**Floating pond surface skimmer with built-in pump and aerator**

**Who and why**
- For owners of garden ponds up to 50 m², who want leaves, pollen and film off the water before they sink.
- We supply it to a large garden-equipment manufacturer, who reviews suppliers every year. We may have to move or split the work at short notice, so final assembly must need no skilled fitting and no adjustment.
- Volume: 12,000 a year.

**What it must do**
- Draw in the surface water, whatever the pond's level, at 3,000 l/h or more.
- Hold back leaves and finer dirt: at least 4 litres of leaves, up to 2 kg wet.
- Keep its catch when it is switched off.
- Return the water with at least 500 l/h of air, which the owner can reduce or shut off.
- Let the owner aim the returned water sideways or at the pond floor.
- Keep its place and heading while it runs.

**Use and care**
- The leaves come out while the machine stays in the water, by hand or with a hook on a pole. Whatever the owner lifts by takes a 50 N upward pull.
- The owner can take out the pump and clean it without tools.

**Limits**
- Works in ponds from 400 mm deep.
- Within 500 x 500 x 450 mm.
- At most 5 kg with its cable.

**Supply and safety**
- 230 V, 50 Hz, at most 45 W.
- 10 m of cable with an earthed CEE 7/7 plug. The socket has a 30 mA residual-current device.
- Outdoors and under water all season, IP68.

**Must fit**
- The pump's outlet has a G1 pipe thread, so that it takes common pond fittings.

**Design reasoning**

**What the brief comes down to**

- Flow: the top 10 mm of a 50 m² pond is 500 l. At 3,000 l/h it passes through in 10 minutes.
- Lifting: 2 kg of leaves weighs 20 N, the basket about 3 N, and its detents hold with about 9 N. That makes 32 N, inside the 50 N.
- Depth: everything under the waterline has to fit in 400 mm with room to float.

Heights below are from the underside of the outlet.

**1. Heavy pump, shallow pond**

The pump weighs about 1.6 kg. Beside the tub, whose side is 114 mm from the middle, a pump 76 mm wide would hang about 150 mm off centre and heel the machine. I put it under the tub, with its weight some 25 mm from the middle. The stack is then:
- outlet and downpipe, 0 to 106 mm
- pump chamber, 106 to 205 mm
- container for sponge and basket, 205 to 343 mm

I estimate the still waterline at 333 mm, and 321 mm when the pump has lowered the level inside.

**2. Floats that leave the water's way open**

A ring float at the 500 mm limit would be one large piece, and would need a gap for the 177 mm intake. Three equal floats on the corners of a three-sided tub leave the front open, and one pair of moulds makes all of them. The seam between shell and cap is at 326 mm, 7 mm under still water, so it is welded.

**3. A weir that follows the level**

A fixed sill 10 mm under the running waterline would lie 22 mm under the still one, and leaves would drift out. A hinged flap, 171 mm wide and 68 mm long, follows instead. The stream presses it down and two foam inserts lift it: 2 x 83 x 51 x 6 mm displaces 51 cm³, or 0.5 N, which at 41 mm from the hinge gives 0.02 N m. Upright, its crest is at 340 mm, 7 mm over still water.

**4. Leaves out, hull stays**

The basket lifts out by a central post and takes the flap with it. Its floor has 4 mm slots, and a 15 mm sponge underneath is there for the fines. Ribs 9.5 mm high under the sponge leave the water a way to the inlet. Polypropylene floats, so three sprung pips hold the basket down. The grip has a loop for a hook. It snaps over two barbs, which bear 50 N / (2 x 5 x 0.44 mm) = 11 MPa.

**5. Mains power under water**

A dry motor would need a sliding shaft seal, which wears and then lets water into the winding. I use a two-pole synchronous motor whose magnet runs wet in a closed plastic well, on a fixed 5 mm ceramic shaft. The winding is potted in epoxy on the dry side. The price is a stator that can't be repaired.

- The impeller needs about 0.073 N m, or 23 W at 3,000 rpm. The motor pulls out at about 0.12 N m, a margin of 1.6.
- Such a motor starts in either direction, so the vanes are straight, at some loss of efficiency.
- It starts weakly, so the impeller hangs on a dog with 240° of free play, and the magnet gathers speed first.

**6. Air without an air pump**

An air pump would be a second motor to seal and keep dry. Instead the water passes a 16 mm nozzle: 0.95 l/s / 201 mm² = 4.7 m/s. A sudden step to 20 mm behind it draws air through a 6 x 9 mm hose. The air enters above the rim, through a knob that turns 90° from open to shut.

**7. Aim and heading**

The outlet turns in the downpipe's floor, and a sleeve with a deflector turns on its nozzle. With the nozzle stopped, 0.2 bar on the 40.4 mm neck pushes with 26 N; the two catches let go at an estimated 70 to 100 N. Two tethers, from eyelets 176 mm apart, resist the turning of a sideways jet.

**Making it, at 12,000 a year**

- **Hull, floats, basket, grip, flap, outlet, jet sleeve, air pipe and knob, union nut and stakes:** injection-moulded PP, light and unharmed by water. Thermoforming couldn't give the catches, ribs and sockets. Walls are 2.5 to 3.5 mm on the large pieces, with draft along each draw.
- **Motor housing and lid:** moulded PBT-GF30 V0, which epoxy bonds to.
- **Pump cover:** moulded PP-GF30, stiff enough for its twist lock.
- **Rotor carrier and impeller:** moulded acetal, with bores drilled to size. The carrier is moulded through its magnet.
- **Union tail, outflow pipe and injector:** moulded ABS, which can be solvent-cemented.
- **Laminations:** 64 a pump, 768,000 a year, from a progressive die.
- **Sponge, flap inserts, suction washer and gasket:** cut from sheet.
- **Connection board:** etched FR4 with fuse, suppression capacitor and bleed resistors.
- **Bought:** wound coils, magnet, shaft, bushes, thrust washers, O-rings, thermal cut-out, rivets, earth tag, gland, resin, air hose, tethers, and cord with plug.

**Cable and hose**

The cord enters the motor lid through an M16 gland, and its sheath runs on into the resin. Live passes the fuse, the cut-out and both coils in series; earth goes to a tag on the stack. The plug, 43 mm across, passes a 45 mm keyhole in the chamber's base.

**Assembly**

1. Rivet the stack at its yoke, push on the coils, rivet the legs with the earth tag, thread lid and gland on the cord, and solder board, cut-out and cord on the bench.
2. Put stator and lid in the housing, tighten the gland, pour the epoxy.
3. Drop in bush, shaft, washer, rotor, impeller and washer; twist on the cover.
4. Put the nut over the union tail, cement tail, pipe and injector, and screw them to the pump on the gasket.
5. Fit air pipe and knob to the container, and set it on the pump with the suction washer between.
6. Turn it over; fit the hose, then click in the welded, leak-tested floats.
7. Lead the plug through the chamber and snap that on. Its rim locks the floats. Push on the outlet.
8. Turn it back and lay in the sponge. Snap grip and flap onto the basket, and lower it in.

**Service**

Pull the plug first, as there is no other switch. Lift the basket to empty it and rinse the sponge. To reach the pump, press three buttons, draw off the chamber and pull off the hose. The cover then twists off and the rotor lifts out.

**Check against the brief**

| Target | Verdict |
|---|---|
| 50 m² pond | to be tested |
| Any pond level | to be tested; it floats, but the tethers' length for the highest level has to be worked out |
| 3,000 l/h | to be tested; estimate 3,400 |
| 4 l of leaves | missed: 43,000 mm² x 107 mm = 4.6 l to the rim, but the flap swings through 0.6 l of it, and water brings leaves no higher than 321 mm: 43,000 mm² x 85 mm - 0.6 l = 3.1 l |
| Finer dirt | to be tested; 15 pores an inch makes them about 1.7 mm wide, and if pollen passes, the sponge must be finer |
| Keeps its catch when off | missed in waves, else to be tested; crest 7 mm over still water |
| 500 l/h of air, with shut-off | air to be tested; shut-off missed, as the shut knob may leak up to 40 l/h (change 3) |
| Aimed outflow | met: outlet and sleeve turn all the way round, and the deflector turns the jet by 52° |
| Holds place and heading | to be tested |
| 2 kg of wet leaves, 50 N lift | to be tested |
| Emptied in the water; pump out without tools | met: the basket lifts out by grip or loop; three buttons, a push-on hose and a twist lock open the rest |
| 400 mm depth | to be tested; estimated draught 333 mm, 373 mm with change 1 |
| 500 x 500 x 450 mm | met as drawn: 450 x 395 x 390 mm; 430 mm high with change 1, which leaves 20 mm if change 2 raises the grip too |
| 5 kg | to be weighed with changes 1 and 2; 4.54 kg as drawn, about 4.8 kg with change 1, and a higher rim adds to it |
| 230 V, 45 W | to be tested; estimate 35 W |
| IP68 | to be tested |
| Outdoors all season | not shown; the PP must be a UV-stabilised grade, which isn't specified yet |
| 10 m cable, CEE 7/7, G1 | met: 10 m cord with that plug moulded on; thread 33.25 x 2.309 mm |
| No skilled fitting | met in final assembly: snaps, push fits, one union nut and a twist lock, nothing to adjust; soldering, potting, cementing and welding are done before it |

**Trade-offs**

- The dogs take a blow at every start, with an estimated 50 MPa at their roots. This stays open: acetal yields at about 65 MPa and fatigues well below that, so wider dogs or a rubber buffer have to be worked out before release, then life-tested.
- Grip and air pipe go on once, with up to about 240 and 190 N, so the line needs a hand press.

**To do next**

None of this is in the model below yet; 1 and 2 hold up its release, as do the dogs and the PP's grade above; 3 holds up only the moulds for knob and air pipe.

1. Make container and basket 40 mm deeper, with nearly upright walls below the present basket floor of 34,000 mm², as more taper would leave the chamber too narrow for the pump: 43,000 mm² x 85 mm + 34,000 mm² x 40 mm - 0.6 l = 4.4 l. The venturi then lies 40 mm deeper and draws less air, and the 85 mm rests on an estimated waterline, so measure both air and leaf room. The floats' legs and the basket's post have to be redrawn to match.
2. Stopped, the rim stands only 10 mm over the water, so waves can wash leaves out. Raise rim and flap by what a wave test shows; a longer flap takes room from the basket.
3. Seal the shut air port with rubber, and test how hard the knob then turns. How the rubber is held has to be worked out: the shutter over the port is only 2.2 mm thick, and glue holds poorly on PP.

design.py (build123d, millimetres) builds the pieces and their assembly, and ends with product, the parts list, where each made piece names the folder of its shop programs. Part 1 of 3:

FILE: design.py
"""Floating pond skimmer: a tapered three-cornered tub on three floats, with a leaf basket, a weir flap and a wet-rotor pump that drives a venturi."""

import math

from build123d import *


DRAFT = 0.6                     # ribs and bores
SHOULDER_DRAFT = 4              # shoulders of round pieces that part along their axis
PLAY = 0.2                      # between moulded pieces
BARB = 0.6                      # depth of the catches
CORNERS = (0, 120, 240)         # rear, front left, front right

# Heights
HEIGHT = 390
RIM = 343
SEAM = 326                      # float cap on float shell
SPLIT = 205                     # container on pump chamber
BASE = 106

# Plan at the rim: three hollow sides, three round corners
SIDE_MID, SIDE_R, SIDE_LEAN = 114, 810, 8
CORNER_Y, CORNER_R, CORNER_LEAN = 21, 130, 6.5
CHINE_R = 10
WALL = 3.5

# Container
INTAKE_W, INTAKE_Z, SILL_NOTCH = 177, 279, 5
LEDGE = 252                     # underside of the ledge over each float channel
CHANNEL_W, CHANNEL_Y = 48, 123
SEAT_X = 22.5                   # ribs that the basket stands on
LEDGE_LEAD, STEP_LEAD = 3, 4    # chamfers of the ledges and of the basket's steps, which lead it in
SPONGE_RIB_H, RIB_T = 9.5, 1.8
SPONGE_RIBS = [(8, 22, 10, 360), (8, 44, 32.5, 360), (10, 76, -68.75, 225)]     # number, radius at which they begin, angle of the first, spread
CATCH_W, CATCH_T, CATCH_Z, CATCH_TIP, CATCH_BITE, CATCH_FLARE = 24, 2.6, 175, 151, 2.6, 33      # about 12 N on its button free a catch
BUTTON_RIBS, BUTTON_PITCH = 5, 4.8
KEY_X, KEY_Y, KEY_W, KEY_H = 34, 85, 14, 10         # lets the pump chamber on one way only
GUIDE_X, GUIDE_Y, GUIDE_H = 55, 92.6, 6     # lugs that centre the pump chamber

# Floats
FLOAT_WALL, FLOAT_GAP = 2.5, 0.2
TIP_R, TOE_R = 22, 8            # nose at the seam, and where its taper would end at the foot of the leg
CROWN_R, RIDGE_R, RIDGE_Y, RIDGE_Z = 115, 900, 89, 360      # the top is part of a torus
CAP_EDGE_R, ROOT_LAND, BELLY_EDGE_R, CAP_DRAFT = 3.5, 1, 4, 0.7
BELLY = [(145, 195), (161, 236), (174, 266), (186, 287), (202, 301), (226, 307), (262, 310)]     # underside: (y, z) on the float's middle
SEAM_GROOVE, SEAM_GROOVE_H = 0.5, 0.8       # in each half; the weld's outer bead half fills it
MELT, BEAD_W, BEAD_H = 0.8, 1.2, 1.2        # hot-plate butt weld: what each half is moulded higher by, and the beads that this becomes
HOOK_X, HOOK_Y, HOOK_W, HOOK_T, HOOK_H, HOOK_LEAN, HOOK_BARB = 14.7, 134.4, 8.4, 3.4, WALL + 1.6, 10.5, 0.5
STIRRUP_Z, STIRRUP_T = SPLIT + 2 * PLAY, 2.3        # the pump chamber's rim lies under the stirrups, and locks the floats

# Pump chamber
BASE_EDGE_R = 8
WELL_Y, WELL_D, WELL_TIP_D, WELL_Z = 60, 64, 58, 55     # the downpipe round the injector
CRADLE_H, CRADLE_L, CRADLE_LEAD = 16, 7, 4
EYELET_X, EYELET_Y, EYELET_D, EYELET_HOLE, EYELET_T = 88, -50, 17, 7, 3.4     # two tethers hold it against the jet's turning
GLAND_HOLE = 24
KEYHOLE_X, KEYHOLE_D, KEYHOLE_SLOT = 31, 45, 7.5        # lets the plug through, and drains the chamber

# Basket and grip
BASKET_WALL, BASKET_INSET, BASKET_EDGE_R = 2.5, WALL + 1, 4
BASKET_Z, STEP_Z, STEP_Y = 233, 262, 117
SILL_Z, THROAT_W = 268.5, 174
CHEEK_T, CHEEK_END, CHEEK_R = 1.8, -64, 28
SLOT_W, SLOT_L, SLOT_PITCH, SLOT_ROW = 4, 38, 8, 43
POST_D, POST_FOOT_D, POST_Z, POST_WALL = 18.5, 22, 338, 2.2
SPIGOT_D, SPIGOT_L, CLICK_W, CLICK_Z, CLICK_H, CLICK_OUT = 11.6, 22, 5, 5.2, 2.6, 0.5
SPIGOT_FLATS = 10.4                                     # they let the grip go oval as it passes the barbs
BRACE_T, BRACE_H, BRACE_RUN = 1.6, 24, 174              # four ribs from the post, whose tops would meet the floor at that radius
DETENT_Z, DETENT_R, DETENT_H, DETENT_HOLE = 334, 5, 2.5, 7.2        # three pips hold the basket down, as it would float
TONGUE_W, TONGUE_Z, TONGUE_SLIT, TONGUE_BEND = 11.5, 307, 1.2, 3.2  # the front ones each on a tongue of the wall
REAR_DETENT_Z, REAR_TONGUE_Y, REAR_TONGUE_TIP = 318, 143, 312       # the rear one on a tongue that hangs in the air groove
REAR_TONGUE_W, REAR_TONGUE_T, REAR_TONGUE_BEND = 13, 2.1, 4
BOSS_D, BOSS_H, BOSS_HOLE, GROOVE_FOOT_Y = 23, 2, 16.4, 117
GRIP_D, GRIP_L, RING_D, RING_T, RING_PITCH, RINGS = 17.4, 27, 20.2, 2, 5.6, 5
LOOP_D, LOOP_W = 3.4, 16.4
LOOP_ROOT, LOOP_CROWN = 7.6, 4.4                        # its depth

# Flap
HINGE_Y, HINGE_Z, PIN_D, PIN_PLAY, PIN_MOUTH = -97, 272, 5, 0.4, 4.1
FLAP_W, FLAP_L, FLAP_T = 171, 68, 2.4                   # shut, its crest stands about 7 over the still water
FLAP_OPEN, FLAP_POSE = 88, 51                           # fully open it lies under the sill, which then passes 1.6 times the pump's flow
FORK_X, FORK_T, FORK_W, FORK_NOTCH, FORK_SLIT, FORK_SLIT_L = 80, 2.6, 11, 9, 1.4, 14
POCKET_FROM, POCKET_WALL = 14, 1.6
INSERT_T, INSERT_R, INSERT_OVER = 6, 2, 1.5             # the foam shuts the flap with 0.02 N m, and is cut over its pocket
INSERT_W, INSERT_L = (FLAP_W - 3 * POCKET_WALL) / 2, FLAP_L - POCKET_FROM - 2 * POCKET_WALL
STOP_X, STOP_H = 84, 22

# Sponge
SPONGE_Z = SPLIT + WALL + SPONGE_RIB_H
SPONGE_T = BASKET_Z - SPONGE_Z

# Air line
AIR_Y = 129
KNOB_D, KNOB_Z, KNOB_H, KNOB_FLUTES, KNOB_TURN = 15, 344.2, 9.5, 12, 90
COCK_D, COCK_L, COCK_BORE, PORT_D = 9.9, 22, 5.2, 4
PORT_Z, COCK_RING_Z = 348, 326                          # the air goes in above the rim
KEEP_Z, KEEP_W, KEEP_H = 336.6, 2, 2.8                  # barb that keeps the knob in
SHUTTER_Z = 351.4                                       # top of the shutter, which covers the port and stops the knob
COCK_PLAY, SHUTTER_PLAY = 0.1, 0.15                     # of the pipe's bore and of its shutter, round the plug's taper
COCK_PINCH, HEEL_Z, HEEL_H = 0.04, 340, 3               # the knob's seat and heel fill that play, and are drawn that far into shutter and bore
AIR_HEAD_D, AIR_PIPE_D, AIR_FOOT_D, AIR_KEY = 15, 12.6, 10, 5
AIR_FOOT_L, AIR_BARB_W, AIR_BARB_OUT = 6, 3, 0.45       # the thin foot under the ledge goes oval as its two barbs pass
AIR_SOCKET_D, AIR_SOCKET_H = 16, 16
HOSE_ID, HOSE_D, NIPPLE_L, NIPPLE_BORE = 6, 9, 13, 3.8  # PVC hose 6 x 9
HOSE_BEND, NIPPLE_TURN = 22, -150

# Pump, about the rotor's axis, with the stator toward +x and the outlet toward +y
PUMP_Z, PUMP_REACH, PUMP_TURN = 115.5, 76, -20
PUMP_WALL, PUMP_EDGE_R = 2.5, 7
MOTOR_NOSE, MOTOR_NOSE_W, MOTOR_SHOULDER, MOTOR_TAIL, MOTOR_W, DECK = -38, 62, 18.5, 81, 76, 53.5
MOTOR_FOOT, LID_LIP_H, LID_LIP_T = -2.5, 4, 1.6         # the lid and 5 mm of resin lie between winding and pond
LID_Z = MOTOR_FOOT - PUMP_WALL
LID_HOLES = [(70, 0, 10), (5, 20, 4), (5, -20, 4)]      # x, y, diameter: one to pour through and two vents, all over earthed steel
VOLUTE_D, COLLAR_D, COLLAR_Z, SEAL_D, SEAL_DEPTH = 55, 61, 80, 57.8, 2.5
OUTLET_Z, OUTLET_BORE, OUTLET_MOUTH, OUTLET_END = 65, 21.6, 25.6, 47
G1_D, G1_CORE, G1_PITCH, G1_L = 33.25, 30.3, 2.309, 12  # G1 pipe thread
ROTOR_WELL_D, ROTOR_WELL_WALL, ROTOR_WELL_Z = 23.6, 1.3, 6
LUG_OUT, LUG_T, LUG_W, TWIST = 3, 3.5, 13, 35           # the cover's twist lock
COVER_DIP, INLET_D, EYE_D, INLET_Z, SPOKES = 3.5, 32, 26, 93, 3
WASHER_T, WASHER_D = 10, 66                             # squeezed by 30%
STACK_Z, LAMINATION_T, LAMINATIONS = 10, 0.5, 64
STACK_H = LAMINATION_T * LAMINATIONS
LEG_W, LEG_GAP, POLE_END, YOKE_X, STATOR_BORE = 17, 18, -15, 59.5, 27.8
POLE_STEP = 1.5                                         # half of each pole is set back: the magnet parks 9 degrees off the coils' field, and starts with 0.04 N m
RIVET_D, RIVETS = 3, [(-7, 21), (-7, -21), (YOKE_X + LEG_W / 2, -5)]        # the last is off centre, so that no lamination goes on upside down
TAG_D, TAG_L, TAG_W, TAG_T = 6, 8, 3.5, 0.5             # earth tag, under the first rivet
BOBBIN_X, BOBBIN_L, BOBBIN_WALL, BOBBIN_FLANGE, BOBBIN_OUT, WINDING_OUT = 21.5, 38, 1, 1.5, 8.2, 7.4
BOARD_X, BOARD_Z, BOARD_W, BOARD_H, BOARD_T, BOARD_R, BOARD_PARTS_H = -32, 32, 54, 34, 1.6, 1.5, 12
BOARD_PADS = {"J1": (-7, -11), "J2": (7, -11), "J3": (-16.3, 13), "J4": (16.3, 13)}     # live, neutral, to the cut-out, from the coils
CORE_HOLE = 1.25                                        # for a 0.75 mm2 core
CUTOUT_X, CUTOUT = 17.8, (6, 22, 4)
CORD_X, CORD_D, SHEATH_Z = -22, 7, 12                   # the cord's sheath runs on past the gland into the resin
GLAND_D, GLAND_PITCH, GLAND_THREAD_L, GLAND_AF, GLAND_L = 16, 1.5, 8, 19, 25        # M16 x 1.5 cable gland
LOCKNUT_AF, LOCKNUT_T = 22, 5
MAGNET_D, MAGNET_BORE = 22, 9
SHAFT_D, SHAFT_Z, SHAFT_L, SHAFT_PLAY = 5, 2, 77, 0.2
BUSH_D, BUSH_L, BUSH_END = 9, 6, 1.5
CARRIER_FLANGE_D, CARRIER_FLANGE_T, DOG_H, DOG_ANGLE = 17, 2, 8, 60
DOG_HUB_D, DOG_GAP = 10, 0.3                            # the carrier's dog stands on a hub, and each dog runs that clear of the other piece
SKIRT_BORE, SKIRT_WALL, SKIRT_GAP, FLUTE_D = 16, 2, 0.5, 5.6        # the impeller's tubular skirt covers both dogs, and backs its own
HUB_D, HUB_TOP, IMPELLER_D, VANE_Z, VANE_TOP, VANE_T, VANES, DISC_D = 11, 73, 36, 62, 75, 1.6, 6, 28     # 0.95 l/s at 1.3 m of head, for 0.073 N m
THRUST_D, THRUST_T = 10, 1

# Outflow
PIPE_D, PIPE_WALL, PIPE_DROP = 28, 2.5, 28
FLANGE_D, FLANGE_T, UNION_D, UNION_BORE, UNION_L = 29.8, 3, 25, 20.4, 15.8      # tail of the G1 union
GASKET_D, GASKET_T, GASKET_BORE, GASKET_SPIGOT_L = 30, 1.5, 24, 3       # flat gasket for G1, and the spigot that it sits on
NUT_D, NUT_L, NUT_LIP, NUT_BORE, NUT_RIBS = 38.4, 18, 3, 25.6, 12
SOCKET_L, NOZZLE_D, NOZZLE_Z, MIXER_D, DIFFUSER_D, TAIL_Z = 12, 16, 135, 20, 31, 48
AIR_PORT_Z, TAIL_RING_Z, TAIL_GROOVE = 131, 53, 2.25    # its O-ring goes in with silicone grease

# Outlet
OUTLET_D, OUTLET_WALL, NECK_H, COLLAR_OUT = 46, 2.8, 19, 3.5
NECK_WALL, NECK_TONGUE_W, NECK_TONGUE_L, NECK_SLIT = 1.9, 14, 8, 1.3        # two tongues hang in the neck, above the O-ring's seat
NECK_BARB_W, NECK_BARB_LEAD, NECK_BARB_BACK = 12, 15, 45                    # their barbs, with the angles on and off: a firm pull frees the outlet
JET_Z, JET_D, JET_END = 25, 43, 43
SLEEVE_FROM, JET_SLEEVE_L, JET_SLEEVE_WALL, JET_SLEEVE_RIBS = 26, 36, 2.2, 12
JET_RING_Y, JET_GROOVE_Y, JET_LIP, JET_LIP_H = 31, 41, 0.7, 3.5
DEFLECTOR_Z, DEFLECTOR_LEAN, MOUTH_W = 17.4, 38, 36

# Ground stakes, plug and the spare cord
STAKE_L, STAKE_W, STAKE_T, STAKE_HEAD, STAKE_RIB = 170, 16, 3.5, 30, 8
STAKE_X, STAKE_Y = 140, -30
PLUG_D, PLUG_L, PLUG_PIN, PLUG_PITCH = 37, 62, (4.8, 19), 19        # CEE 7/7
HANK_AT, HANK_L, HANK_R, HANK_ROWS = (60, 206), 180, 36, 4          # 16 turns: 9.4 of the cord's 10 m

UP = (Align.CENTER, Align.CENTER, Align.MIN)


def tan(degrees):
    return math.tan(math.radians(degrees))


def spun(point, degrees):
    """A point of the plan, turned about the middle."""
    return tuple(Vector(*point).rotate(Axis.Z, degrees))[:2]


def profile(points, plane=Plane.XZ):
    """A closed outline of straight lines."""
    with BuildSketch(plane) as sketch:
        with BuildLine():
            Polyline(*points, close=True)
        make_face()
    return sketch.sketch


def shoulder(width):
    """How far a drafted shoulder of that width rises."""
    return width * tan(SHOULDER_DRAFT)


def rib(x0, x1, y0, y1, root, tip, draft=DRAFT):
    """An upright block of these sizes at its tip, which grows by its draft toward its root."""
    with BuildPart() as block:
        for z, grow in ((root, 2 * abs(tip - root) * tan(draft)), (tip, 0)):
            with BuildSketch(Plane.XY.offset(z)):
                with Locations(((x0 + x1) / 2, (y0 + y1) / 2)):
                    Rectangle(abs(x1 - x0) + grow, abs(y1 - y0) + grow)
        loft(ruled=True)
    return block.part


def cone(d0, z0, d1, z1, at=Plane.XY):
    """A drafted pin or bore along the plane's z."""
    with BuildPart() as pin:
        revolve(profile([(0, z0), (d0 / 2, z0), (d1 / 2, z1), (0, z1)]), Axis.Z)
    return at * pin.part


def along_x(z, y=0):
    """The plane whose z runs along +x at that place."""
    return Plane.YZ.shift_origin((0, y, z))


def along_y(z):
    """The plane whose z runs along +y at that height."""
    return Plane((0, 0, z), x_dir=(1, 0, 0), z_dir=(0, 1, 0))


SIDE_CENTRE = Vector(*spun((SIDE_MID + SIDE_R, 0), 30))


def chine(side_r, corner_r):
    """Where the rear corner's arc meets the arc of the side on its right."""
    middle = Vector(0, CORNER_Y)
    way = SIDE_CENTRE - middle
    foot = (corner_r**2 - side_r**2 + way.length**2) / (2 * way.length)
    return tuple(middle + way.normalized() * foot + way.normalized().rotate(Axis.Z, 90) * math.sqrt(corner_r**2 - foot**2))[:2]


def tub_plan(z, inset=0):
    side, corner = inset + (RIM - z) * tan(SIDE_LEAN), inset + (RIM - z) * tan(CORNER_LEAN)
    x, y = chine(SIDE_R + side, CORNER_R - corner)
    with BuildSketch(Plane.XY.offset(z)) as plan:
        with BuildLine():
            for a in CORNERS:
                ThreePointArc(spun((x, y), a), spun((0, CORNER_Y + CORNER_R - corner), a), spun((-x, y), a))
                ThreePointArc(spun((-x, y), a), spun((0, SIDE_MID - side), a + 60), spun((x, y), a + 120))
        make_face()
        fillet(plan.vertices(), CHINE_R - inset)
    return plan.sketch


def tub(z0, z1, inset=0):
    """The tapered body between two heights, that far inside the container's skin."""
    with BuildPart() as body:
        loft([tub_plan(z0, inset), tub_plan(z1, inset)], ruled=True)
    return body.part


PUMP = Pos(0, WELL_Y, PUMP_Z) * Rot(0, 0, PUMP_TURN) * Pos(0, -PUMP_REACH)
INLET_AT = tuple(PUMP.position)[:2]
NECK_D = INLET_D + 2 * PUMP_WALL
CATCH_Y = SIDE_MID - (RIM - CATCH_Z) * tan(SIDE_LEAN) - WALL      # the chamber's inner face, where a catch bites


# ---------------------------------------------------------------- container and pump chamber

def container_form(inset):
    """The container, solid, that far inside its skin."""
    with BuildPart() as form:
        add(tub(SPLIT + inset, RIM + inset, inset))
        with BuildPart(mode=Mode.PRIVATE) as channel:
            add(rib(-CHANNEL_W / 2 - inset, CHANNEL_W / 2 + inset, CHANNEL_Y - inset, 170, SPLIT - 1, LEDGE + inset, 1))
            if inset:
                chamfer(channel.faces().sort_by(Axis.Z)[-1].edges().sort_by(Axis.Y)[0], LEDGE_LEAD * inset / WALL)
        with PolarLocations(0, 3):
            add(channel.part, mode=Mode.SUBTRACT)
    return form.part


def intake():
    """The opening in the front wall, with a notch in the middle of its sill."""
    with BuildPart() as opening:
        add(rib(-INTAKE_W / 2, INTAKE_W / 2, -150, -80, RIM + 10, INTAKE_Z, 1))
        extrude(profile([(-0.6 * SILL_NOTCH, INTAKE_Z), (0, INTAKE_Z - SILL_NOTCH), (0.6 * SILL_NOTCH, INTAKE_Z)], Plane.XZ.offset(SIDE_MID)), 30, both=True)
    return opening.part


def hook_back(z):
    """The outer face of a float's hooks, which lean with its leg."""
    return HOOK_Y + (z - LEDGE) * tan(HOOK_LEAN)


def hook_window(x):
    """Its outer edge is bevelled underneath, and leads the barb in."""
    inner, outer = HOOK_Y - HOOK_T - BARB - PLAY, hook_back(LEDGE + WALL) + 0.1
    edge = [(inner, LEDGE), (outer + 0.9, LEDGE), (outer, LEDGE + WALL / 2), (outer, LEDGE + WALL), (inner, LEDGE + WALL)]
    with BuildPart() as window:
        extrude(profile(edge, Plane.YZ.offset(x)), HOOK_W / 2 + 0.1, both=True)
    return window.part


def detent_at(side, inset):
    """The place of a detent in a front corner, that far inside the container's skin."""
    return *spun((0, CORNER_Y + CORNER_R - (RIM - DETENT_Z) * tan(CORNER_LEAN) - inset), -side * 120), DETENT_Z + (inset - WALL) * tan(CORNER_LEAN)


def detent_pin(side):
    """A side pin along x, through the wall at a detent."""
    x, y, z = detent_at(side, WALL)
    return cone(DETENT_HOLE, x - side * 5, DETENT_HOLE + 200 * tan(DRAFT), x + side * 95, along_x(z, y))


REAR_DETENT_Y = CORNER_Y + CORNER_R - (RIM - REAR_DETENT_Z) * tan(CORNER_LEAN) - WALL      # the container's inner face there


def rear_detent_pin():
    return cone(DETENT_HOLE, REAR_DETENT_Y - 2.5, DETENT_HOLE + 200 * tan(DRAFT), REAR_DETENT_Y + 95, along_y(REAR_DETENT_Z))


def flared(width, y, z0, z1):
    """A room before the front catch, which widens outward from that width at y."""
    far = width / 2 + 120 * tan(CATCH_FLARE)
    with BuildPart() as room:
        extrude(profile([(-width / 2, y), (-far, y - 120), (far, y - 120), (width / 2, y)], Plane.XY.offset(z0)), z1 - z0, dir=(0, 0, 1))
    return room.part


def catch_window():
    return flared(CATCH_W, CATCH_T + 1.5 - CATCH_Y, CATCH_TIP - 0.5, CATCH_Z + PLAY)


def catch():
    """The front one of three catches for the pump chamber: a long arm, whose barb is its ribbed push button"""
    face, tip = 0.3 - CATCH_Y, -CATCH_Y - CATCH_BITE
    grow = (CATCH_Z - CATCH_TIP) * tan(DRAFT)
    with BuildPart() as arm:
        add(rib(grow - CATCH_W / 2, CATCH_W / 2 - grow, face + grow, face + CATCH_T - grow, SPLIT + 1, CATCH_TIP))
        add(rib(1.2 - CATCH_W / 2, CATCH_W / 2 - 1.2, tip, face + 1, CATCH_Z, CATCH_Z - RIB_T))
        ramp = [(face + 1, CATCH_Z - 1), (tip + 0.1, CATCH_Z - 1), (tip + 0.1, CATCH_Z - RIB_T), (face - 0.2, CATCH_TIP + 1), (face + 1, CATCH_TIP + 1)]
        button = extrude(profile(ramp, Plane.YZ), RIB_T, both=True, mode=Mode.PRIVATE) & rib(-0.7, 0.7, -100, -80, CATCH_Z, CATCH_TIP)
        with GridLocations(BUTTON_PITCH, 0, BUTTON_RIBS, 1):
            add(button)
    return arm.part


def make_container():
    with BuildPart() as room:
        add(container_form(WALL))
        # ribs that keep the sponge off the floor
        with Locations(INLET_AT):
            for count, start, angle, spread in SPONGE_RIBS:
                with PolarLocations(0, count, angle, spread):
                    add(rib(start, 170, -RIB_T / 2, RIB_T / 2, SPLIT, SPONGE_Z), mode=Mode.SUBTRACT)
        # seats of the basket, two on each ledge
        with PolarLocations(0, 3):
            for x in (-SEAT_X, SEAT_X):
                add(rib(x - RIB_T / 2, x + RIB_T / 2, CHANNEL_Y - 1, 150, LEDGE + 1, STEP_Z), mode=Mode.SUBTRACT)
    with BuildPart() as fittings:
        for s in (-1, 1):
            # lugs that centre the pump chamber
            guide = [(-GUIDE_Y, SPLIT + 1), (-GUIDE_Y, SPLIT), (-GUIDE_Y + 2, SPLIT - GUIDE_H), (-GUIDE_Y + 6, SPLIT - GUIDE_H), (-GUIDE_Y + 10, SPLIT + 1)]
            add(extrude(profile(guide, Plane.YZ.offset(s * GUIDE_X)), 2, both=True, mode=Mode.PRIVATE) & rib(s * GUIDE_X - 1, s * GUIDE_X + 1, -100, -80, SPLIT + 1, SPLIT - GUIDE_H))
        add(catch())
    # socket of the air pipe, slotted at the rear for its key
    seat, top, bore = LEDGE + WALL, LEDGE + WALL + AIR_SOCKET_H, AIR_PIPE_D - 0.9
    grow = 2 * AIR_SOCKET_H * tan(DRAFT)
    with BuildPart() as socket:
        add(cone(AIR_SOCKET_D + grow + 0.1, LEDGE + 0.2, AIR_SOCKET_D, top))
        add(rib(-AIR_SOCKET_D, AIR_SOCKET_D, -AIR_SOCKET_D, AIR_SOCKET_D / 2 - 1.5, LEDGE, top), mode=Mode.INTERSECT)
        add(cone(bore, seat, bore + grow, top), mode=Mode.SUBTRACT)
        add(rib(-AIR_KEY / 2 - 0.1, AIR_KEY / 2 + 0.1, 0, AIR_SOCKET_D, top, seat), mode=Mode.SUBTRACT)
    with BuildPart() as container:
        add(container_form(0))
        add(room.part, mode=Mode.SUBTRACT)
        add(intake(), mode=Mode.SUBTRACT)
        with PolarLocations(0, 3):
            add(fittings.part)
            # windows in the ledges, which the floats' hooks click through
            add([hook_window(-HOOK_X), hook_window(HOOK_X)], mode=Mode.SUBTRACT)
        # key, which lands on a rib of the pump chamber if that is turned the wrong way
        add(rib(KEY_X - KEY_W / 2, KEY_X + KEY_W / 2, -KEY_Y - 3, -KEY_Y - 1, SPLIT + 1, SPLIT - KEY_H))
        # holes for the basket's pips, behind the floats
        add([detent_pin(-1), detent_pin(1), rear_detent_pin()], mode=Mode.SUBTRACT)
        # suction opening, and the seat of the air pipe
        with BuildSketch(Plane.XY.offset(SPLIT)):
            with Locations(INLET_AT):
                Circle(NECK_D / 2 + 2 * PLAY)
        extrude(amount=WALL, mode=Mode.SUBTRACT)
        with Locations((0, AIR_Y)):
            add(socket.part)
        with Locations((0, AIR_Y, LEDGE)):
            Cylinder(AIR_FOOT_D / 2 + 0.1, WALL, align=UP, mode=Mode.SUBTRACT)
    return container.part


def chamber_form(inset):
    """The pump chamber with its downpipe, solid, that far inside its skin."""
    with BuildPart() as form:
        add(tub(BASE + inset, SPLIT + inset, inset))
        fillet(form.faces().sort_by(Axis.Z)[0].edges(), BASE_EDGE_R - inset)
        with Locations((0, WELL_Y)):
            add(cone(WELL_TIP_D - 2 * inset, WELL_Z + inset, WELL_D - 2 * inset, BASE + inset + 1))
    return form.part


EYELET_Z = BASE - EYELET_D / 2 + 2


def eyelet_hole():
    return cone(EYELET_HOLE + 2, -130, EYELET_HOLE, EYELET_Y + EYELET_T, along_y(EYELET_Z))


def cradle(reach):
    """A rib whose raised end, chamfered to lead the pump in, begins at x = 0; the pump stands on its low part, which is that long."""
    floor = BASE - PUMP_Z
    with BuildPart() as part:
        add(rib(-reach, 1, -0.9, 0.9, floor, LID_Z))
        add(rib(0, CRADLE_L, -1, 1, floor, CRADLE_H))
        extrude(profile([(-1, CRADLE_H), (CRADLE_LEAD, CRADLE_H), (-1, CRADLE_H - 2 * (CRADLE_LEAD + 1))]), 2, both=True, mode=Mode.SUBTRACT)
    return part.part


def make_pump_chamber():
    gap = (DECK - LID_Z) * tan(DRAFT) + 0.5
    with BuildPart() as room:
        add(chamber_form(WALL))
        # the pump stands on ribs, between their raised ends
        with Locations(PUMP):
            for x, half in ((0, MOTOR_NOSE_W / 2 + gap), (MOTOR_TAIL - 18, MOTOR_W / 2 + gap)):
                for s in (-1, 1):
                    add(Pos(x, s * half) * Rot(0, 0, s * 90) * cradle(half - KEYHOLE_SLOT), mode=Mode.SUBTRACT)
            for x, turn in ((MOTOR_NOSE - gap, 180), (MOTOR_TAIL + gap, 0)):
                add(Pos(x, 0) * Rot(0, 0, turn) * cradle(4), mode=Mode.SUBTRACT)
        # ribs on the two rear walls, which stop the container's key
        for a in CORNERS[1:]:
            add(Rot(0, 0, a) * rib(KEY_X - RIB_T / 2, KEY_X + RIB_T / 2, -100, -KEY_Y, BASE, SPLIT - 0.5), mode=Mode.SUBTRACT)
    # eyelet for a tether
    with BuildPart() as eyelet:
        with BuildSketch(along_y(BASE).offset(EYELET_Y)):
            with Locations((0, EYELET_D / 2 - 2)):
                Circle(EYELET_D / 2)
            Polygon((-EYELET_D / 2 - 1.5, -1), (EYELET_D / 2 + 1.5, -1), (EYELET_D / 2 - 0.2, EYELET_D / 2 - 0.5), (0.2 - EYELET_D / 2, EYELET_D / 2 - 0.5), align=None)
            with Locations((0, -1)):
                Rectangle(2 * EYELET_D, EYELET_D, align=(Align.CENTER, Align.MAX), mode=Mode.SUBTRACT)
        extrude(amount=EYELET_T, both=True)
        add(rib(-EYELET_D, EYELET_D, EYELET_Y - EYELET_T / 2 + 0.3, EYELET_Y + EYELET_T / 2 - 0.3, BASE + 2, BASE - EYELET_D, 1), mode=Mode.INTERSECT)
        add(eyelet_hole(), mode=Mode.SUBTRACT)
    with BuildPart() as chamber:
        add(chamber_form(0))
        add(room.part, mode=Mode.SUBTRACT)
        # windows for the container's catches: pressing the three buttons in turn frees the chamber
        with PolarLocations(0, 3):
            add(catch_window(), mode=Mode.SUBTRACT)
        with Locations((-EYELET_X, 0), (EYELET_X, 0)):
            add(eyelet.part)
        with Locations((0, WELL_Y, WELL_Z)):
            Cylinder(OUTLET_D / 2 + PLAY, WALL, align=UP, mode=Mode.SUBTRACT)
        # keyhole under the pump: the plug passes its wide end, and the cord slides along to the hole for the gland
        with BuildSketch(Plane(PUMP).offset(BASE - PUMP_Z)) as keyhole:
            with Locations((KEYHOLE_X, 0)):
                Circle(KEYHOLE_D / 2)
            with Locations((CORD_X, 0)):
                Circle(GLAND_HOLE / 2)
                Rectangle(KEYHOLE_X - CORD_X, KEYHOLE_SLOT, align=(Align.MIN, Align.CENTER))
            fillet(keyhole.vertices().filter_by(lambda v: abs(abs(v.Y) - KEYHOLE_SLOT / 2) < 0.01), 1.5)
        extrude(amount=WALL, mode=Mode.SUBTRACT)
    return chamber.part


# ---------------------------------------------------------------- floats

def float_plan(z, side, tip_r, root, land=ROOT_LAND):
    """A float's outline: its sides that far inside the rim's arcs, its hollow root that far outside the corner's."""
    side_r, root_r = SIDE_R + side, CORNER_R + root
    x, y = chine(side_r, root_r)
    nose = Vector(0, SIDE_CENTRE.Y - math.sqrt((side_r + tip_r) ** 2 - SIDE_CENTRE.X**2))
    touch = nose + (SIDE_CENTRE - nose).normalized() * tip_r
    with BuildSketch(Plane.XY.offset(z)) as plan:
        with BuildLine():
            ThreePointArc((-x, y), (0, CORNER_Y + root_r), (x, y))
            RadiusArc((x, y), touch, side_r)
            ThreePointArc(touch, (0, nose.Y + tip_r), (-touch.X, touch.Y))
            RadiusArc((-touch.X, touch.Y), (-x, y), side_r)
        make_face()
        if land:
            Rectangle(2 * (x - land), 600, mode=Mode.INTERSECT)
    return plan.sketch


def seam_plan(inset, z=SEAM, land=ROOT_LAND):
    return float_plan(z, inset, TIP_R - inset, FLOAT_GAP + inset, land)


def cap_form(inset):
    """The crowned cap, solid, that far inside its skin."""
    with BuildPart() as crown:
        with BuildSketch(Plane.XZ.offset(-RIDGE_Y)):
            with BuildLine():
                arch = CenterArc((0, RIDGE_Z - CROWN_R), CROWN_R - inset, 20, 140)
                Line(arch @ 0, arch @ 1)
            make_face()
        revolve(axis=Axis((0, RIDGE_Y, RIDGE_Z - RIDGE_R), (-1, 0, 0)), revolution_arc=13)
    with BuildPart() as form:
        extrude(seam_plan(inset, SEAM - inset, 0), 45, taper=CAP_DRAFT)
        add(crown.part, mode=Mode.INTERSECT)
        fillet(form.faces().filter_by(GeomType.TORUS)[0].edges(), CAP_EDGE_R - inset)
        half = form.part.bounding_box().max.X - ROOT_LAND - 45 * tan(2)
        add(rib(-half, half, 100, 300, SEAM - inset, SEAM - inset + 45, 2), mode=Mode.INTERSECT)
    return form.part


def weld_beads(way):
    """One half's share of the weld, up or down from the seam: a bead in its groove and a larger one inside."""
    with BuildPart() as beads:
        extrude(seam_plan(SEAM_GROOVE / 2), SEAM_GROOVE_H, dir=(0, 0, way))
        extrude(seam_plan(FLOAT_WALL / 2), BEAD_H, dir=(0, 0, way))
        extrude(seam_plan(FLOAT_WALL + BEAD_W), BEAD_H, dir=(0, 0, way), mode=Mode.SUBTRACT)
    return beads.part


def make_float_cap(welded=True):
    """As moulded, it has a melt rib in place of the beads."""
    foot = SEAM if welded else SEAM - MELT
    with BuildPart() as cap:
        add(cap_form(0))
        split(bisect_by=Plane.XY.offset(SEAM + SEAM_GROOVE_H))
        extrude(seam_plan(SEAM_GROOVE, foot), SEAM + SEAM_GROOVE_H - foot)
        add(cap_form(FLOAT_WALL), mode=Mode.SUBTRACT)
        if welded:
            add(weld_beads(1))
    return cap.part


def shell_plan(z, inset):
    down = (SEAM - z) / (SEAM - SPLIT)
    return float_plan(z, inset + (SEAM - z) * tan(SIDE_LEAN), TIP_R + down * (TOE_R - TIP_R) - inset, FLOAT_GAP + inset - down * (RIM - SPLIT) * tan(CORNER_LEAN))


def shell_form(inset, top):
    """The float's lower shell, solid, that far inside its skin: it sweeps down into a leg that lies against the container's corner."""
    with BuildPart() as belly:
        with BuildSketch(Plane.YZ):
            with BuildLine():
                skin = Spline(*BELLY, mode=Mode.PRIVATE)
                line = Spline(*[skin @ (k / 16) + (skin % (k / 16)).rotate(Axis.Z, 90) * inset for k in range(17)])
                Polyline(line @ 1, ((line @ 1).X, RIM), (100, RIM), (100, (line @ 0).Y), line @ 0)
            make_face()
        revolve(axis=Axis((0, CORNER_Y, 0), (0, 0, 1)), revolution_arc=90)
    with BuildPart() as form:
        loft([shell_plan(SPLIT + inset, inset), shell_plan(top, inset)], ruled=True)
        add(belly.part.rotate(Axis((0, CORNER_Y, 0), (0, 0, 1)), -45), mode=Mode.INTERSECT)
        under = form.faces().filter_by(GeomType.REVOLUTION)[0]
        fillet([e for e in under.edges() if e.center().Z > SPLIT + 10], BELLY_EDGE_R - inset)
    return form.part


def behind_hook(x):
    """The shaft between a hook's bar and the float's root."""
    with BuildPart() as shaft:
        for z, wide in ((SPLIT - 1, HOOK_W + 2 * (LEDGE - SPLIT) * tan(DRAFT)), (LEDGE + HOOK_H, HOOK_W)):
            with BuildSketch(Plane.XY.offset(z)):
                with Locations((x, hook_back(z))):
                    Rectangle(wide, 20, align=(Align.CENTER, Align.MIN))
        loft(ruled=True)
    return shaft.part


def make_float_shell(welded=True):
    """As moulded, it has a melt rib in place of the beads."""
    # two stirrups stand in the container's channel; each has a stiff hook that clicks up through the ledge
    with BuildPart() as stirrups:
        for x in (-HOOK_X, HOOK_X):
            for z, bar in ((STIRRUP_Z, STIRRUP_T), (LEDGE, HOOK_T)):
                y, half = hook_back(z) - bar, HOOK_W / 2 + STIRRUP_T
                with BuildSketch(Plane.XY.offset(z)):
                    Polygon((x - half, y), (x + half, y), (x + half + 0.3, y + 16), (x - half - 0.3, y + 16), align=None)
            loft(ruled=True)
            add(behind_hook(x), mode=Mode.SUBTRACT)
            z, top = LEDGE + WALL + PLAY, LEDGE + HOOK_H
            hook = [(HOOK_Y - HOOK_T, LEDGE), (HOOK_Y, LEDGE), (hook_back(z), z), (hook_back(z) + HOOK_BARB, z), (hook_back(top) + HOOK_BARB, top), (hook_back(top) - HOOK_T + 0.4, top)]
            extrude(profile(hook, Plane.YZ.offset(x)), HOOK_W / 2 - 0.1, both=True)
    with BuildPart() as shell:
        add(shell_form(0, SEAM - SEAM_GROOVE_H))
        extrude(seam_plan(SEAM_GROOVE, SEAM - SEAM_GROOVE_H), SEAM_GROOVE_H + (0 if welded else MELT))
        add(stirrups.part)
        add(shell_form(FLOAT_WALL, SEAM + MELT + 1), mode=Mode.SUBTRACT)
        if welded:
            add(weld_beads(-1))
    return shell.part


# ---------------------------------------------------------------- basket, grip, flap, sponge

def air_groove(inset, top):
    """The groove down the basket's rear corner, which clears the air pipe."""
    # its boss doesn't narrow below the knob, as the core draws upward
    with BuildPart() as groove:
        for z, y, r in ((BASKET_Z - 1, GROOVE_FOOT_Y, BOSS_D / 2 + 1.3), (RIM + BOSS_H, AIR_Y, BOSS_D / 2)):
            with BuildSketch(Plane.XY.offset(z)):
                with Locations((0, y + 20)):
                    SlotCenterToCenter(40, 2 * (r - BASKET_WALL + inset), rotation=90)
        loft(ruled=True)
        split(bisect_by=Plane.XY.offset(top), keep=Keep.BOTTOM)
    return groove.part


def basket_form(inset):
    """The basket, solid, that far inside its skin."""
    with BuildPart() as form:
        add(tub(BASKET_Z + inset, RIM + inset, BASKET_INSET + inset))
        fillet(form.faces().sort_by(Axis.Z)[0].edges(), BASKET_EDGE_R - inset)
        # a step in each corner clears the container's ledge; its foot is chamfered
        lead, foot = STEP_LEAD - 0.6 * inset, STEP_Y - inset - (STEP_Z - BASKET_Z - STEP_LEAD) * tan(3)
        knee = BASKET_Z + inset + lead
        step = [(STEP_Y - inset, STEP_Z + inset), (170, STEP_Z + inset), (170, BASKET_Z - 1), (foot - (knee - BASKET_Z + 1), BASKET_Z - 1), (foot, knee)]
        corner = extrude(profile(step, Plane.YZ), 70, both=True, mode=Mode.PRIVATE)
        with PolarLocations(0, 3):
            add(corner, mode=Mode.SUBTRACT)
        add(air_groove(inset, RIM - BASKET_WALL + inset), mode=Mode.SUBTRACT)
    return form.part


def throat():
    """The intake between the basket's cheeks."""
    half = THROAT_W / 2 - (RIM - SILL_Z) * tan(DRAFT)
    return rib(-half, half, -150, -90, RIM + 10, SILL_Z)


def post_bore(grow=0):
    top = POST_Z + SPIGOT_L - POST_WALL + grow
    bore = POST_D / 2 - POST_WALL + grow
    with BuildPart() as room:
        revolve(profile([(0, BASKET_Z - 1), (POST_FOOT_D / 2 - POST_WALL + grow, BASKET_Z - 1), (bore, POST_Z - POST_WALL + grow), (SPIGOT_D / 2 - POST_WALL + grow, POST_Z - POST_WALL + grow),
                         (SPIGOT_D / 2 - POST_WALL - 0.3 + grow, top), (0, top)]), Axis.Z)
    return room.part


def under_click(side):
    """The slot in the post's shoulder, under one of the two barbs that hold the grip."""
    foot, top = POST_Z - POST_WALL - 0.5, POST_Z + CLICK_Z
    with BuildPart() as slot:
        revolve(profile([(SPIGOT_D / 2 - 0.5, foot), (SPIGOT_D / 2 + CLICK_OUT + 0.45, foot), (SPIGOT_D / 2 + CLICK_OUT + 0.03, top), (SPIGOT_D / 2 - 0.4, top)]), Axis.Z)
        add(rib(side, side * POST_D, -CLICK_W / 2 - 0.05, CLICK_W / 2 + 0.05, foot, top, 3), mode=Mode.INTERSECT)
    return slot.part


def on_flap(along, behind, angle):
    """(y, z) of a point of the flap, when that is tipped inward by the angle."""
    y, z = spun((behind, along), -angle)
    return HINGE_Y + y, HINGE_Z + z


def pin_socket(side):
    """Bore of a fork, on through cheek and wall; the flap's pin lies on its bottom."""
    d = PIN_D + PIN_PLAY
    return cone(d, side * (FORK_X - 1), d + 240 * tan(DRAFT), side * (FORK_X + 119), along_x(HINGE_Z + PIN_PLAY / 2 - 0.01, HINGE_Y))


def tongue_slits():
    x, y, _ = detent_at(1, WALL)
    with BuildPart() as slits:
        with Locations((0, y)):
            with GridLocations(2 * x, TONGUE_W + TONGUE_SLIT, 2, 2):
                add(rib(-TONGUE_W, TONGUE_W, -TONGUE_SLIT / 2, TONGUE_SLIT / 2, RIM + 1, TONGUE_Z))
    return slits.part


def rear_tongue():
    """It hangs from the lid of the air groove, and carries the third pip"""
    with BuildPart() as tongue:
        sunk = BASKET_INSET + DETENT_R - DETENT_H - WALL
        with Locations((0, REAR_DETENT_Y - sunk, REAR_DETENT_Z + sunk * tan(CORNER_LEAN))):
            Sphere(DETENT_R)
        split(bisect_by=along_y(0).offset(REAR_TONGUE_Y - REAR_TONGUE_T / 2))
        add(rib(-REAR_TONGUE_W / 2, REAR_TONGUE_W / 2, REAR_TONGUE_Y - REAR_TONGUE_T, REAR_TONGUE_Y, RIM - 1, REAR_TONGUE_TIP))
    return tongue.part


def make_basket():
    with BuildPart() as cheek:
        with BuildSketch(Plane.YZ) as side:
            with Locations((CHEEK_END, RIM)):
                Rectangle(70, RIM - BASKET_Z, align=(Align.MAX, Align.MAX))
            fillet(side.vertices().group_by(Axis.X)[-1].sort_by(Axis.Y)[-1], CHEEK_R)
        extrude(amount=THROAT_W)
        add(rib(THROAT_W / 2, THROAT_W / 2 + CHEEK_T, -130, CHEEK_END - 1.2, BASKET_Z, RIM), mode=Mode.INTERSECT)
        # fork for the flap's pin, with a narrow mouth that it clicks through and a slit that lets it spring
        add(rib(FORK_X, FORK_X + FORK_T, HINGE_Y - FORK_W / 2 - 1, HINGE_Y + FORK_W / 2, BASKET_Z, HINGE_Z + PIN_D))
        # the flap's stops, upright and fully open
        add(rib(STOP_X + 0.6, THROAT_W / 2 + 1, HINGE_Y - FLAP_T / 2 - 2.4, HINGE_Y - FLAP_T / 2 - 0.15, BASKET_Z, HINGE_Z + STOP_H))
        landing = on_flap(POCKET_FROM + 7, FLAP_T / 2 + INSERT_T, FLAP_OPEN)
        add(rib(STOP_X, THROAT_W / 2 + 1, landing[0] - 2.2, landing[0], BASKET_Z, landing[1] - 2.2 / tan(FLAP_OPEN)))
    cheeks = [cheek.part, cheek.part.mirror(Plane.YZ)]
    # ribs that carry the post's load into the floor and walls
    with BuildPart() as braces:
        with PolarLocations(0, 2, 0, 180):
            add(rib(-BRACE_RUN, BRACE_RUN, -BRACE_T / 2, BRACE_T / 2, BASKET_Z, BASKET_Z + BRACE_H))
        add(cone(2 * BRACE_RUN, BASKET_Z, POST_D, BASKET_Z + BRACE_H), mode=Mode.INTERSECT)
    with BuildPart() as room:
        add(basket_form(BASKET_WALL))
        add([*cheeks, braces.part], mode=Mode.SUBTRACT)
    with BuildPart() as opening:
        add(throat())
        add(cheeks, mode=Mode.SUBTRACT)
    with BuildPart() as basket:
        add(basket_form(0))
        # the two front pips
        with Locations(*[detent_at(s, BASKET_INSET + DETENT_R - DETENT_H) for s in (-1, 1)]):
            Sphere(DETENT_R)
        add(room.part, mode=Mode.SUBTRACT)
        add([opening.part, tongue_slits()], mode=Mode.SUBTRACT)
        add(rear_tongue())
        # post, with two flats and two barbs on its spigot
        r, top = SPIGOT_D / 2, POST_Z + SPIGOT_L
        revolve(profile([(0, BASKET_Z + 1), (POST_FOOT_D / 2, BASKET_Z + 1), (POST_D / 2, POST_Z), (r, POST_Z), (r - SPIGOT_L * tan(DRAFT), top - 0.6), (r - 0.8, top), (0, top)]), Axis.Z)
        with PolarLocations(0, 2):
            add(rib(-r, r, SPIGOT_FLATS / 2, SPIGOT_D, top, POST_Z), mode=Mode.SUBTRACT)
        z = POST_Z + CLICK_Z
        barbs = revolve(profile([(r - 1, z), (r + CLICK_OUT, z), (r + CLICK_OUT, z + 0.5), (r - 0.15, z + CLICK_H), (r - 1, z + CLICK_H)]), Axis.Z, mode=Mode.PRIVATE)
        add(barbs & rib(-POST_D, POST_D, -CLICK_W / 2, CLICK_W / 2, z, z + CLICK_H, 0))
        add([under_click(-1), under_click(1)], mode=Mode.SUBTRACT)
        add(post_bore(), mode=Mode.SUBTRACT)
        # ring round the air knob
        with Locations((0, AIR_Y, RIM - 1)):
            Cylinder(BOSS_D / 2 - 0.2, BOSS_H + 1, align=UP)
            Cylinder(BOSS_HOLE / 2, 3 * BOSS_H + BASKET_WALL, mode=Mode.SUBTRACT)
        # sockets of the flap's pins
        for s in (-1, 1):
            add(pin_socket(s), mode=Mode.SUBTRACT)
            neck = PIN_MOUTH / 2
            mouth = [(HINGE_Y + k * w, HINGE_Z + up) for k, rows in ((1, 1), (-1, -1)) for w, up in ((neck, 0), (neck, 2.6), (neck + 1.2, PIN_D + 0.5))[::rows]]
            extrude(profile(mouth, Plane.YZ.offset(s * (FORK_X + FORK_T / 2))), FORK_T / 2 + 0.2, both=True, mode=Mode.SUBTRACT)
            add(rib(s * (FORK_X - 1), s * (FORK_X + FORK_T + 1), HINGE_Y - FORK_SLIT / 2, HINGE_Y + FORK_SLIT / 2, HINGE_Z, HINGE_Z - FORK_SLIT_L), mode=Mode.SUBTRACT)
        # slots in the floor
        with BuildSketch(Plane.XY.offset(BASKET_Z)):
            with Locations(*floor_slots()):
                SlotOverall(SLOT_L, SLOT_W, rotation=90)
        extrude(amount=BASKET_WALL, mode=Mode.SUBTRACT)
    return basket.part


def floor_slots():
    """Middles of the slots: all places of the grid that keep clear of walls, post, groove and cheeks."""
    side = SIDE_MID - (RIM - BASKET_Z) * tan(SIDE_LEAN) - BASKET_INSET - BASKET_WALL - SLOT_W
    corner = STEP_Y - BASKET_WALL - 2 * SLOT_W

    def free(x, y):
        return (all(-side < spun((x, y), a)[1] < corner for a in CORNERS) and math.hypot(x, y) > POST_FOOT_D / 2 + SLOT_W
                and (abs(x) > BOSS_D / 2 + 6 or y < GROOVE_FOOT_Y - BOSS_D + 4) and (abs(x) < FORK_X - 2 or abs(x) > THROAT_W / 2 + 6 or y > CHEEK_END + SLOT_W))

    grid = [((i + 0.5) * SLOT_PITCH, (j - 1.5) * SLOT_ROW + 0.5) for i in range(-14, 14) for j in range(5)]
    return [(x, y) for x, y in grid if all(free(x, y + k * (SLOT_L - SLOT_W) / 2) for k in (-1, 0, 1))]


def grip_bore():
    r, depth = SPIGOT_D / 2 + 0.1, GRIP_L - 2.5
    with BuildPart() as bore:
        revolve(profile([(0, 0), (r + 0.7, 0), (r, 0.9), (r - depth * tan(DRAFT), depth), (0, depth)]), Axis.Z)
    return bore.part


def grip_window(side, reach=GRIP_D):
    """Where a barb of the post clicks in"""
    return along_x(CLICK_Z + CLICK_H / 2) * rib(-CLICK_W / 2 - PLAY, CLICK_W / 2 + PLAY, -CLICK_H / 2 - PLAY, CLICK_H / 2 + PLAY, side * reach, side * SPIGOT_D / 4)


def make_handle_grip():
    top, r = HEIGHT - POST_Z - LOOP_D / 2, GRIP_D / 2
    with BuildPart() as grip:
        # its top is a shallow cone, as the mould parts along the loop
        revolve(profile([(0, 0), (r, 0), (r, GRIP_L - 0.1), (r - 0.5, GRIP_L + 0.1), (0, GRIP_L + 0.1 + shoulder(r))]), Axis.Z)
        for k in range(RINGS):
            z = GRIP_L - RING_T / 2 - k * RING_PITCH
            with BuildSketch(Plane.XZ) as ring:
                Polygon((r - 0.5, z - RING_T / 2 - 0.1), (RING_D / 2, z - RING_T / 2 + 0.2), (RING_D / 2, z + RING_T / 2 - 0.2), (r - 0.5, z + RING_T / 2 + 0.1), align=None)
                fillet(ring.vertices().group_by(Axis.X)[-1], 0.6)
            revolve(axis=Axis.Z)
        # loop for a hook or a rake
        with BuildLine(Plane.XZ) as bow:
            Spline((-LOOP_W / 2, GRIP_L - 1.4), (-0.42 * LOOP_W, top - 11), (-0.24 * LOOP_W, top - 2.8), (0, top), (0.24 * LOOP_W, top - 2.8), (0.42 * LOOP_W, top - 11), (LOOP_W / 2, GRIP_L - 1.4), tangents=((0, 1), (0, -1)))
        for k in range(9):
            with BuildSketch(Plane(bow.line @ (k / 8), x_dir=(0, 1, 0), z_dir=bow.line % (k / 8))):
                Ellipse((LOOP_CROWN + (LOOP_ROOT - LOOP_CROWN) * (k / 4 - 1) ** 2) / 2, LOOP_D / 2)
        sweep(path=bow.line, multisection=True)
        for room in (grip_bore(), grip_window(-1), grip_window(1)):
            add(room, mode=Mode.SUBTRACT)
    return grip.part


def make_flap():
    """Flat as moulded: the hinge along x, the crest toward +y, the pockets toward -z."""
    with BuildPart() as flap:
        with BuildSketch() as plate:
            Rectangle(FLAP_W, FLAP_L, align=(Align.CENTER, Align.MIN))
            with Locations((FLAP_W / 2, 0), (-FLAP_W / 2, 0)):
                Rectangle(FLAP_W - 2 * FORK_X + 1.6, 2 * FORK_NOTCH, mode=Mode.SUBTRACT)
        extrude(amount=FLAP_T / 2, both=True)
        fillet(flap.edges().filter_by(Axis.X).group_by(Axis.Y)[-1].sort_by(Axis.Z)[-1], FLAP_T / 2)
        # frame round the two foam inserts
        shrink = INSERT_T * tan(DRAFT)
        add(rib(shrink - FLAP_W / 2, FLAP_W / 2 - shrink, POCKET_FROM + shrink, FLAP_L - shrink, -FLAP_T / 2, -FLAP_T / 2 - INSERT_T))
        with Locations(*POCKETS):
            add(rib(-INSERT_W / 2, INSERT_W / 2, -INSERT_L / 2, INSERT_L / 2, -FLAP_T / 2 - INSERT_T, -FLAP_T / 2), mode=Mode.SUBTRACT)
        # the hinge edge, and its pins
        Cylinder(PIN_D / 2 - 0.5, 2 * FORK_X - 1.6, rotation=(0, 90, 0))
        for s in (-1, 1):
            with BuildSketch(Plane.YZ.offset(s * (FORK_X - 5))):
                Circle(PIN_D / 2)
            extrude(amount=s * (5 + FORK_T + 1))
    return flap.part


POCKETS = [(s * (INSERT_W + POCKET_WALL) / 2, (POCKET_FROM + FLAP_L) / 2) for s in (-1, 1)]


def make_flap_insert():
    with BuildPart() as insert:
        with BuildSketch():
            RectangleRounded(INSERT_W + INSERT_OVER, INSERT_L + INSERT_OVER, INSERT_R)
        extrude(amount=INSERT_T)
    return insert.part

def make_sponge():
    with BuildPart() as sponge:
        with BuildSketch() as plan:
            add(tub_plan(SPONGE_Z, WALL - 2.5).moved(Pos(0, 0, -SPONGE_Z)))      # cut over size, so that it wedges in
            with PolarLocations(CHANNEL_Y - WALL - 1 + 20, 3, 90):
                Rectangle(40, CHANNEL_W + 2 * WALL - 2, mode=Mode.SUBTRACT)     # round each float's channel
        extrude(amount=SPONGE_T)
    return sponge.part


# ---------------------------------------------------------------- air line

def cock_r(z):
    """The air cock's plug, which tapers downward."""
    return COCK_D / 2 - (KNOB_Z - z) * tan(DRAFT)


def knob_bore():
    return cone(COCK_BORE + 0.3, KNOB_Z - COCK_L, COCK_BORE - 0.3, KNOB_Z + KNOB_H - 2)


def make_air_knob():
    foot = KNOB_Z - COCK_L
    with BuildPart() as knob:
        groove = [(cock_r(COCK_RING_Z) - d, COCK_RING_Z + up) for d, up in ((0, -1), (1.1, -1), (1.1, 1), (0, 1))]
        revolve(profile([(0, foot), (cock_r(foot) - 0.5, foot), (cock_r(foot), foot + 0.8), *groove, (cock_r(KNOB_Z), KNOB_Z), (KNOB_D / 2, KNOB_Z), (KNOB_D / 2, KNOB_Z + 1.5), (KNOB_D / 2 - 0.15, KNOB_Z + KNOB_H - 0.6),
                         (KNOB_D / 2 - 0.7, KNOB_Z + KNOB_H), (0, KNOB_Z + KNOB_H)]), Axis.Z)
        # finger flutes and pointer
        with Locations((0, 0, KNOB_Z + 1.5)):
            with PolarLocations(KNOB_D / 2 + 1.6, KNOB_FLUTES, 180 / KNOB_FLUTES):
                Cone(2, 2.2, KNOB_H, align=UP, mode=Mode.SUBTRACT)
        add(rib(1.2 - KNOB_D / 2, 2, -1, 1, KNOB_Z + KNOB_H - 1, KNOB_Z + KNOB_H + 1.6, 0))
        # the rear half of the head is cut back to a seat, which turns behind the pipe's shutter; it is fuller at the top, where the shutter gives
        top = SHUTTER_Z + PLAY
        seat = cone(2 * (cock_r(KNOB_Z) + SHUTTER_PLAY - COCK_PINCH / 2), KNOB_Z, 2 * (cock_r(top) + SHUTTER_PLAY + COCK_PINCH), top)
        add(rib(0, KNOB_D, -KNOB_D, KNOB_D, KNOB_Z, top, 0) - seat, mode=Mode.SUBTRACT)
        # a heel opposite the port bears in the pipe's mouth, and presses the shut port on the shutter
        heel, high = COCK_PLAY + COCK_PINCH, HEEL_Z + HEEL_H
        band = [(COCK_D / 3, HEEL_Z), (cock_r(HEEL_Z) - 0.1, HEEL_Z), (cock_r(HEEL_Z + 1) + heel, HEEL_Z + 1), (cock_r(high) + heel, high), (COCK_D / 3, high)]
        add(revolve(profile(band), Axis.Z, mode=Mode.PRIVATE) & rib(-COCK_D, -COCK_D / 8, -COCK_D, -COCK_D / 8, HEEL_Z, high, 0))
        # the barb that runs in the pipe's slot, the bore and its port
        r, low, high = cock_r(KEEP_Z), KEEP_Z - KEEP_H / 2, KEEP_Z + KEEP_H / 2
        extrude(profile([(r - 0.5, low), (r + BARB, high - 0.7), (r + BARB, high), (r - 0.5, high)]), KEEP_W / 2, both=True)
        add(knob_bore(), mode=Mode.SUBTRACT)
        add(along_x(PORT_Z) * rib(0.9, COCK_D / 2 - 0.8, -PORT_D / 2, PORT_D / 2, KNOB_D, 0, 1), mode=Mode.SUBTRACT)
    return knob.part


def barbed(root, way):
    """The flank of a nipple for the 6 mm hose, from its root outward."""
    r = HOSE_ID / 2 + 0.2
    return [(r, root), (r, root + way * 5.9), (r + 0.4, root + way * 6), (r, root + way * 9.4), (r + 0.4, root + way * 9.5), (r - 0.5, root + way * NIPPLE_L)]


NIPPLE_Z = LEDGE - AIR_FOOT_L


def air_pipe_bore():
    top, head, bore = KNOB_Z - PLAY, KNOB_Z - COCK_L - 0.5, AIR_PIPE_D / 2 - 2.3
    with BuildPart() as room:
        revolve(profile([(0, top), (cock_r(top) + 0.6, top), (cock_r(top - 0.8) + COCK_PLAY, top - 0.8), (cock_r(head) + COCK_PLAY, head), (bore, head - 1), (bore - 0.8, NIPPLE_Z + 3), (NIPPLE_BORE / 2 - 0.2, NIPPLE_Z + 1),
                         (NIPPLE_BORE / 2, NIPPLE_Z - NIPPLE_L), (0, NIPPLE_Z - NIPPLE_L)]), Axis.Z)
    return room.part


def make_air_pipe():
    top, head, seat, foot = KNOB_Z - PLAY, KNOB_Z - COCK_L - 0.5, LEDGE + WALL, AIR_FOOT_D / 2
    with BuildPart() as pipe:
        revolve(profile([(0, top), (AIR_HEAD_D / 2, top), (AIR_HEAD_D / 2, head - 1), (AIR_PIPE_D / 2, head - 5), (AIR_PIPE_D / 2 - 0.6, seat + shoulder(0.7)), (foot, seat),
                         (foot, NIPPLE_Z + 1), (foot - 0.5, NIPPLE_Z), *barbed(NIPPLE_Z, -1), (0, NIPPLE_Z - NIPPLE_L)]), Axis.Z)
        # two barbs with a long lead-in click under the ledge
        under = LEDGE - PLAY
        barb = [(foot - 1, under), (foot + AIR_BARB_OUT, under), (foot + AIR_BARB_OUT, under - 0.4), (foot - 0.1, NIPPLE_Z + 1), (foot - 1, NIPPLE_Z + 1)]
        add(revolve(profile(barb), Axis.Z, mode=Mode.PRIVATE) & rib(-AIR_FOOT_D, AIR_FOOT_D, -AIR_BARB_W / 2, AIR_BARB_W / 2, NIPPLE_Z, LEDGE, 0))
        add(rib(-AIR_KEY / 2, AIR_KEY / 2, foot - 1, AIR_SOCKET_D / 2 - 0.6, seat + AIR_SOCKET_H, seat + 0.5, 0))
        add(air_pipe_bore(), mode=Mode.SUBTRACT)
        # the shutter fills a quarter turn, and its flanks stop the knob
        with BuildPart(mode=Mode.PRIVATE) as shutter:
            for z in (top - 1, SHUTTER_Z):
                with BuildSketch(Plane.XY.offset(z)):
                    apex = 0.03 + (z - top + 1) * tan(1)
                    Polygon((apex, 0), (apex + KNOB_D, -KNOB_D * tan(90 - KNOB_TURN / 2)), (apex + KNOB_D, KNOB_D * tan(90 - KNOB_TURN / 2)), align=None)
            loft(ruled=True)
            revolve(profile([(cock_r(top - 1) + SHUTTER_PLAY, top - 1), (AIR_HEAD_D / 2 - 0.1, top - 1), (AIR_HEAD_D / 2 - 0.2, SHUTTER_Z), (cock_r(SHUTTER_Z) + 0.6, SHUTTER_Z), (cock_r(SHUTTER_Z - 0.8) + SHUTTER_PLAY, SHUTTER_Z - 0.8)]), Axis.Z, mode=Mode.INTERSECT)
        add(shutter.part)
        # the slot for the knob's barb
        reach = spun((cock_r(KEEP_Z) + BARB + 0.1, KEEP_W / 2), KNOB_TURN / 2)[1] + PLAY
        add(along_x(KEEP_Z) * rib(-reach, reach, -KEEP_H / 2 - 0.15, KEEP_H / 2 + 0.15, AIR_HEAD_D, 0.5, 1), mode=Mode.SUBTRACT)
    return pipe.part


INJECTOR_NIPPLE_Y = MIXER_D / 2 + PIPE_WALL + 3
INJECTOR = Pos(0, WELL_Y) * Rot(0, 0, NIPPLE_TURN)


def make_air_hose():
    """From the air pipe down the rear channel and round a slack bight to the injector, where the owner pulls it off to take the pump out."""
    root = INJECTOR_NIPPLE_Y + 1
    tip = root + NIPPLE_L
    start, crest, turn, end = [(INJECTOR * Pos(x, y, AIR_PORT_Z)).position for x, y in ((-2 * HOSE_BEND, tip), (-HOSE_BEND, tip + HOSE_BEND), (0, tip), (0, root))]
    with BuildPart() as hose:
        with BuildLine() as path:
            drop = Line((0, AIR_Y, NIPPLE_Z - 1), (0, AIR_Y, NIPPLE_Z - NIPPLE_L - 1))
            Spline(drop @ 1, (0, AIR_Y - 1.8, SPLIT), (4, AIR_Y - 8, 176), (24, AIR_Y - 28, 146), start, tangents=((0, 0, -1), turn - end))
            ThreePointArc(start, crest, turn)
            Line(turn, end)
        with BuildSketch(Plane((0, AIR_Y, NIPPLE_Z - 1))):
            Circle(HOSE_D / 2)
            Circle(HOSE_ID / 2, mode=Mode.SUBTRACT)
        sweep(path=path.line)
    return hose.part


# ---------------------------------------------------------------- pump

def motor_plan(z, inset):
    grow = (DECK - z) * tan(DRAFT) - inset
    half = [(MOTOR_NOSE - grow, MOTOR_NOSE_W / 2 + grow), (MOTOR_SHOULDER - grow, MOTOR_NOSE_W / 2 + grow), (MOTOR_SHOULDER - grow, MOTOR_W / 2 + grow), (MOTOR_TAIL + grow, MOTOR_W / 2 + grow)]
    with BuildSketch(Plane.XY.offset(z)) as plan:
        Polygon(*[(x, -y) for x, y in half], *half[::-1], align=None)
        ends = plan.vertices().group_by(Axis.X)
        fillet(ends[0] + ends[-1], PUMP_EDGE_R - inset)
        fillet(plan.vertices().filter_by(lambda v: abs(v.X - half[1][0]) < 0.1), 1.5)
    return plan.sketch


def motor_form(inset):
    """The motor's box, solid, that far inside its skin. It is open at its foot, where the lid goes."""
    with BuildPart() as form:
        loft([motor_plan(MOTOR_FOOT - inset, inset), motor_plan(DECK - inset, inset)], ruled=True)
    return form.part
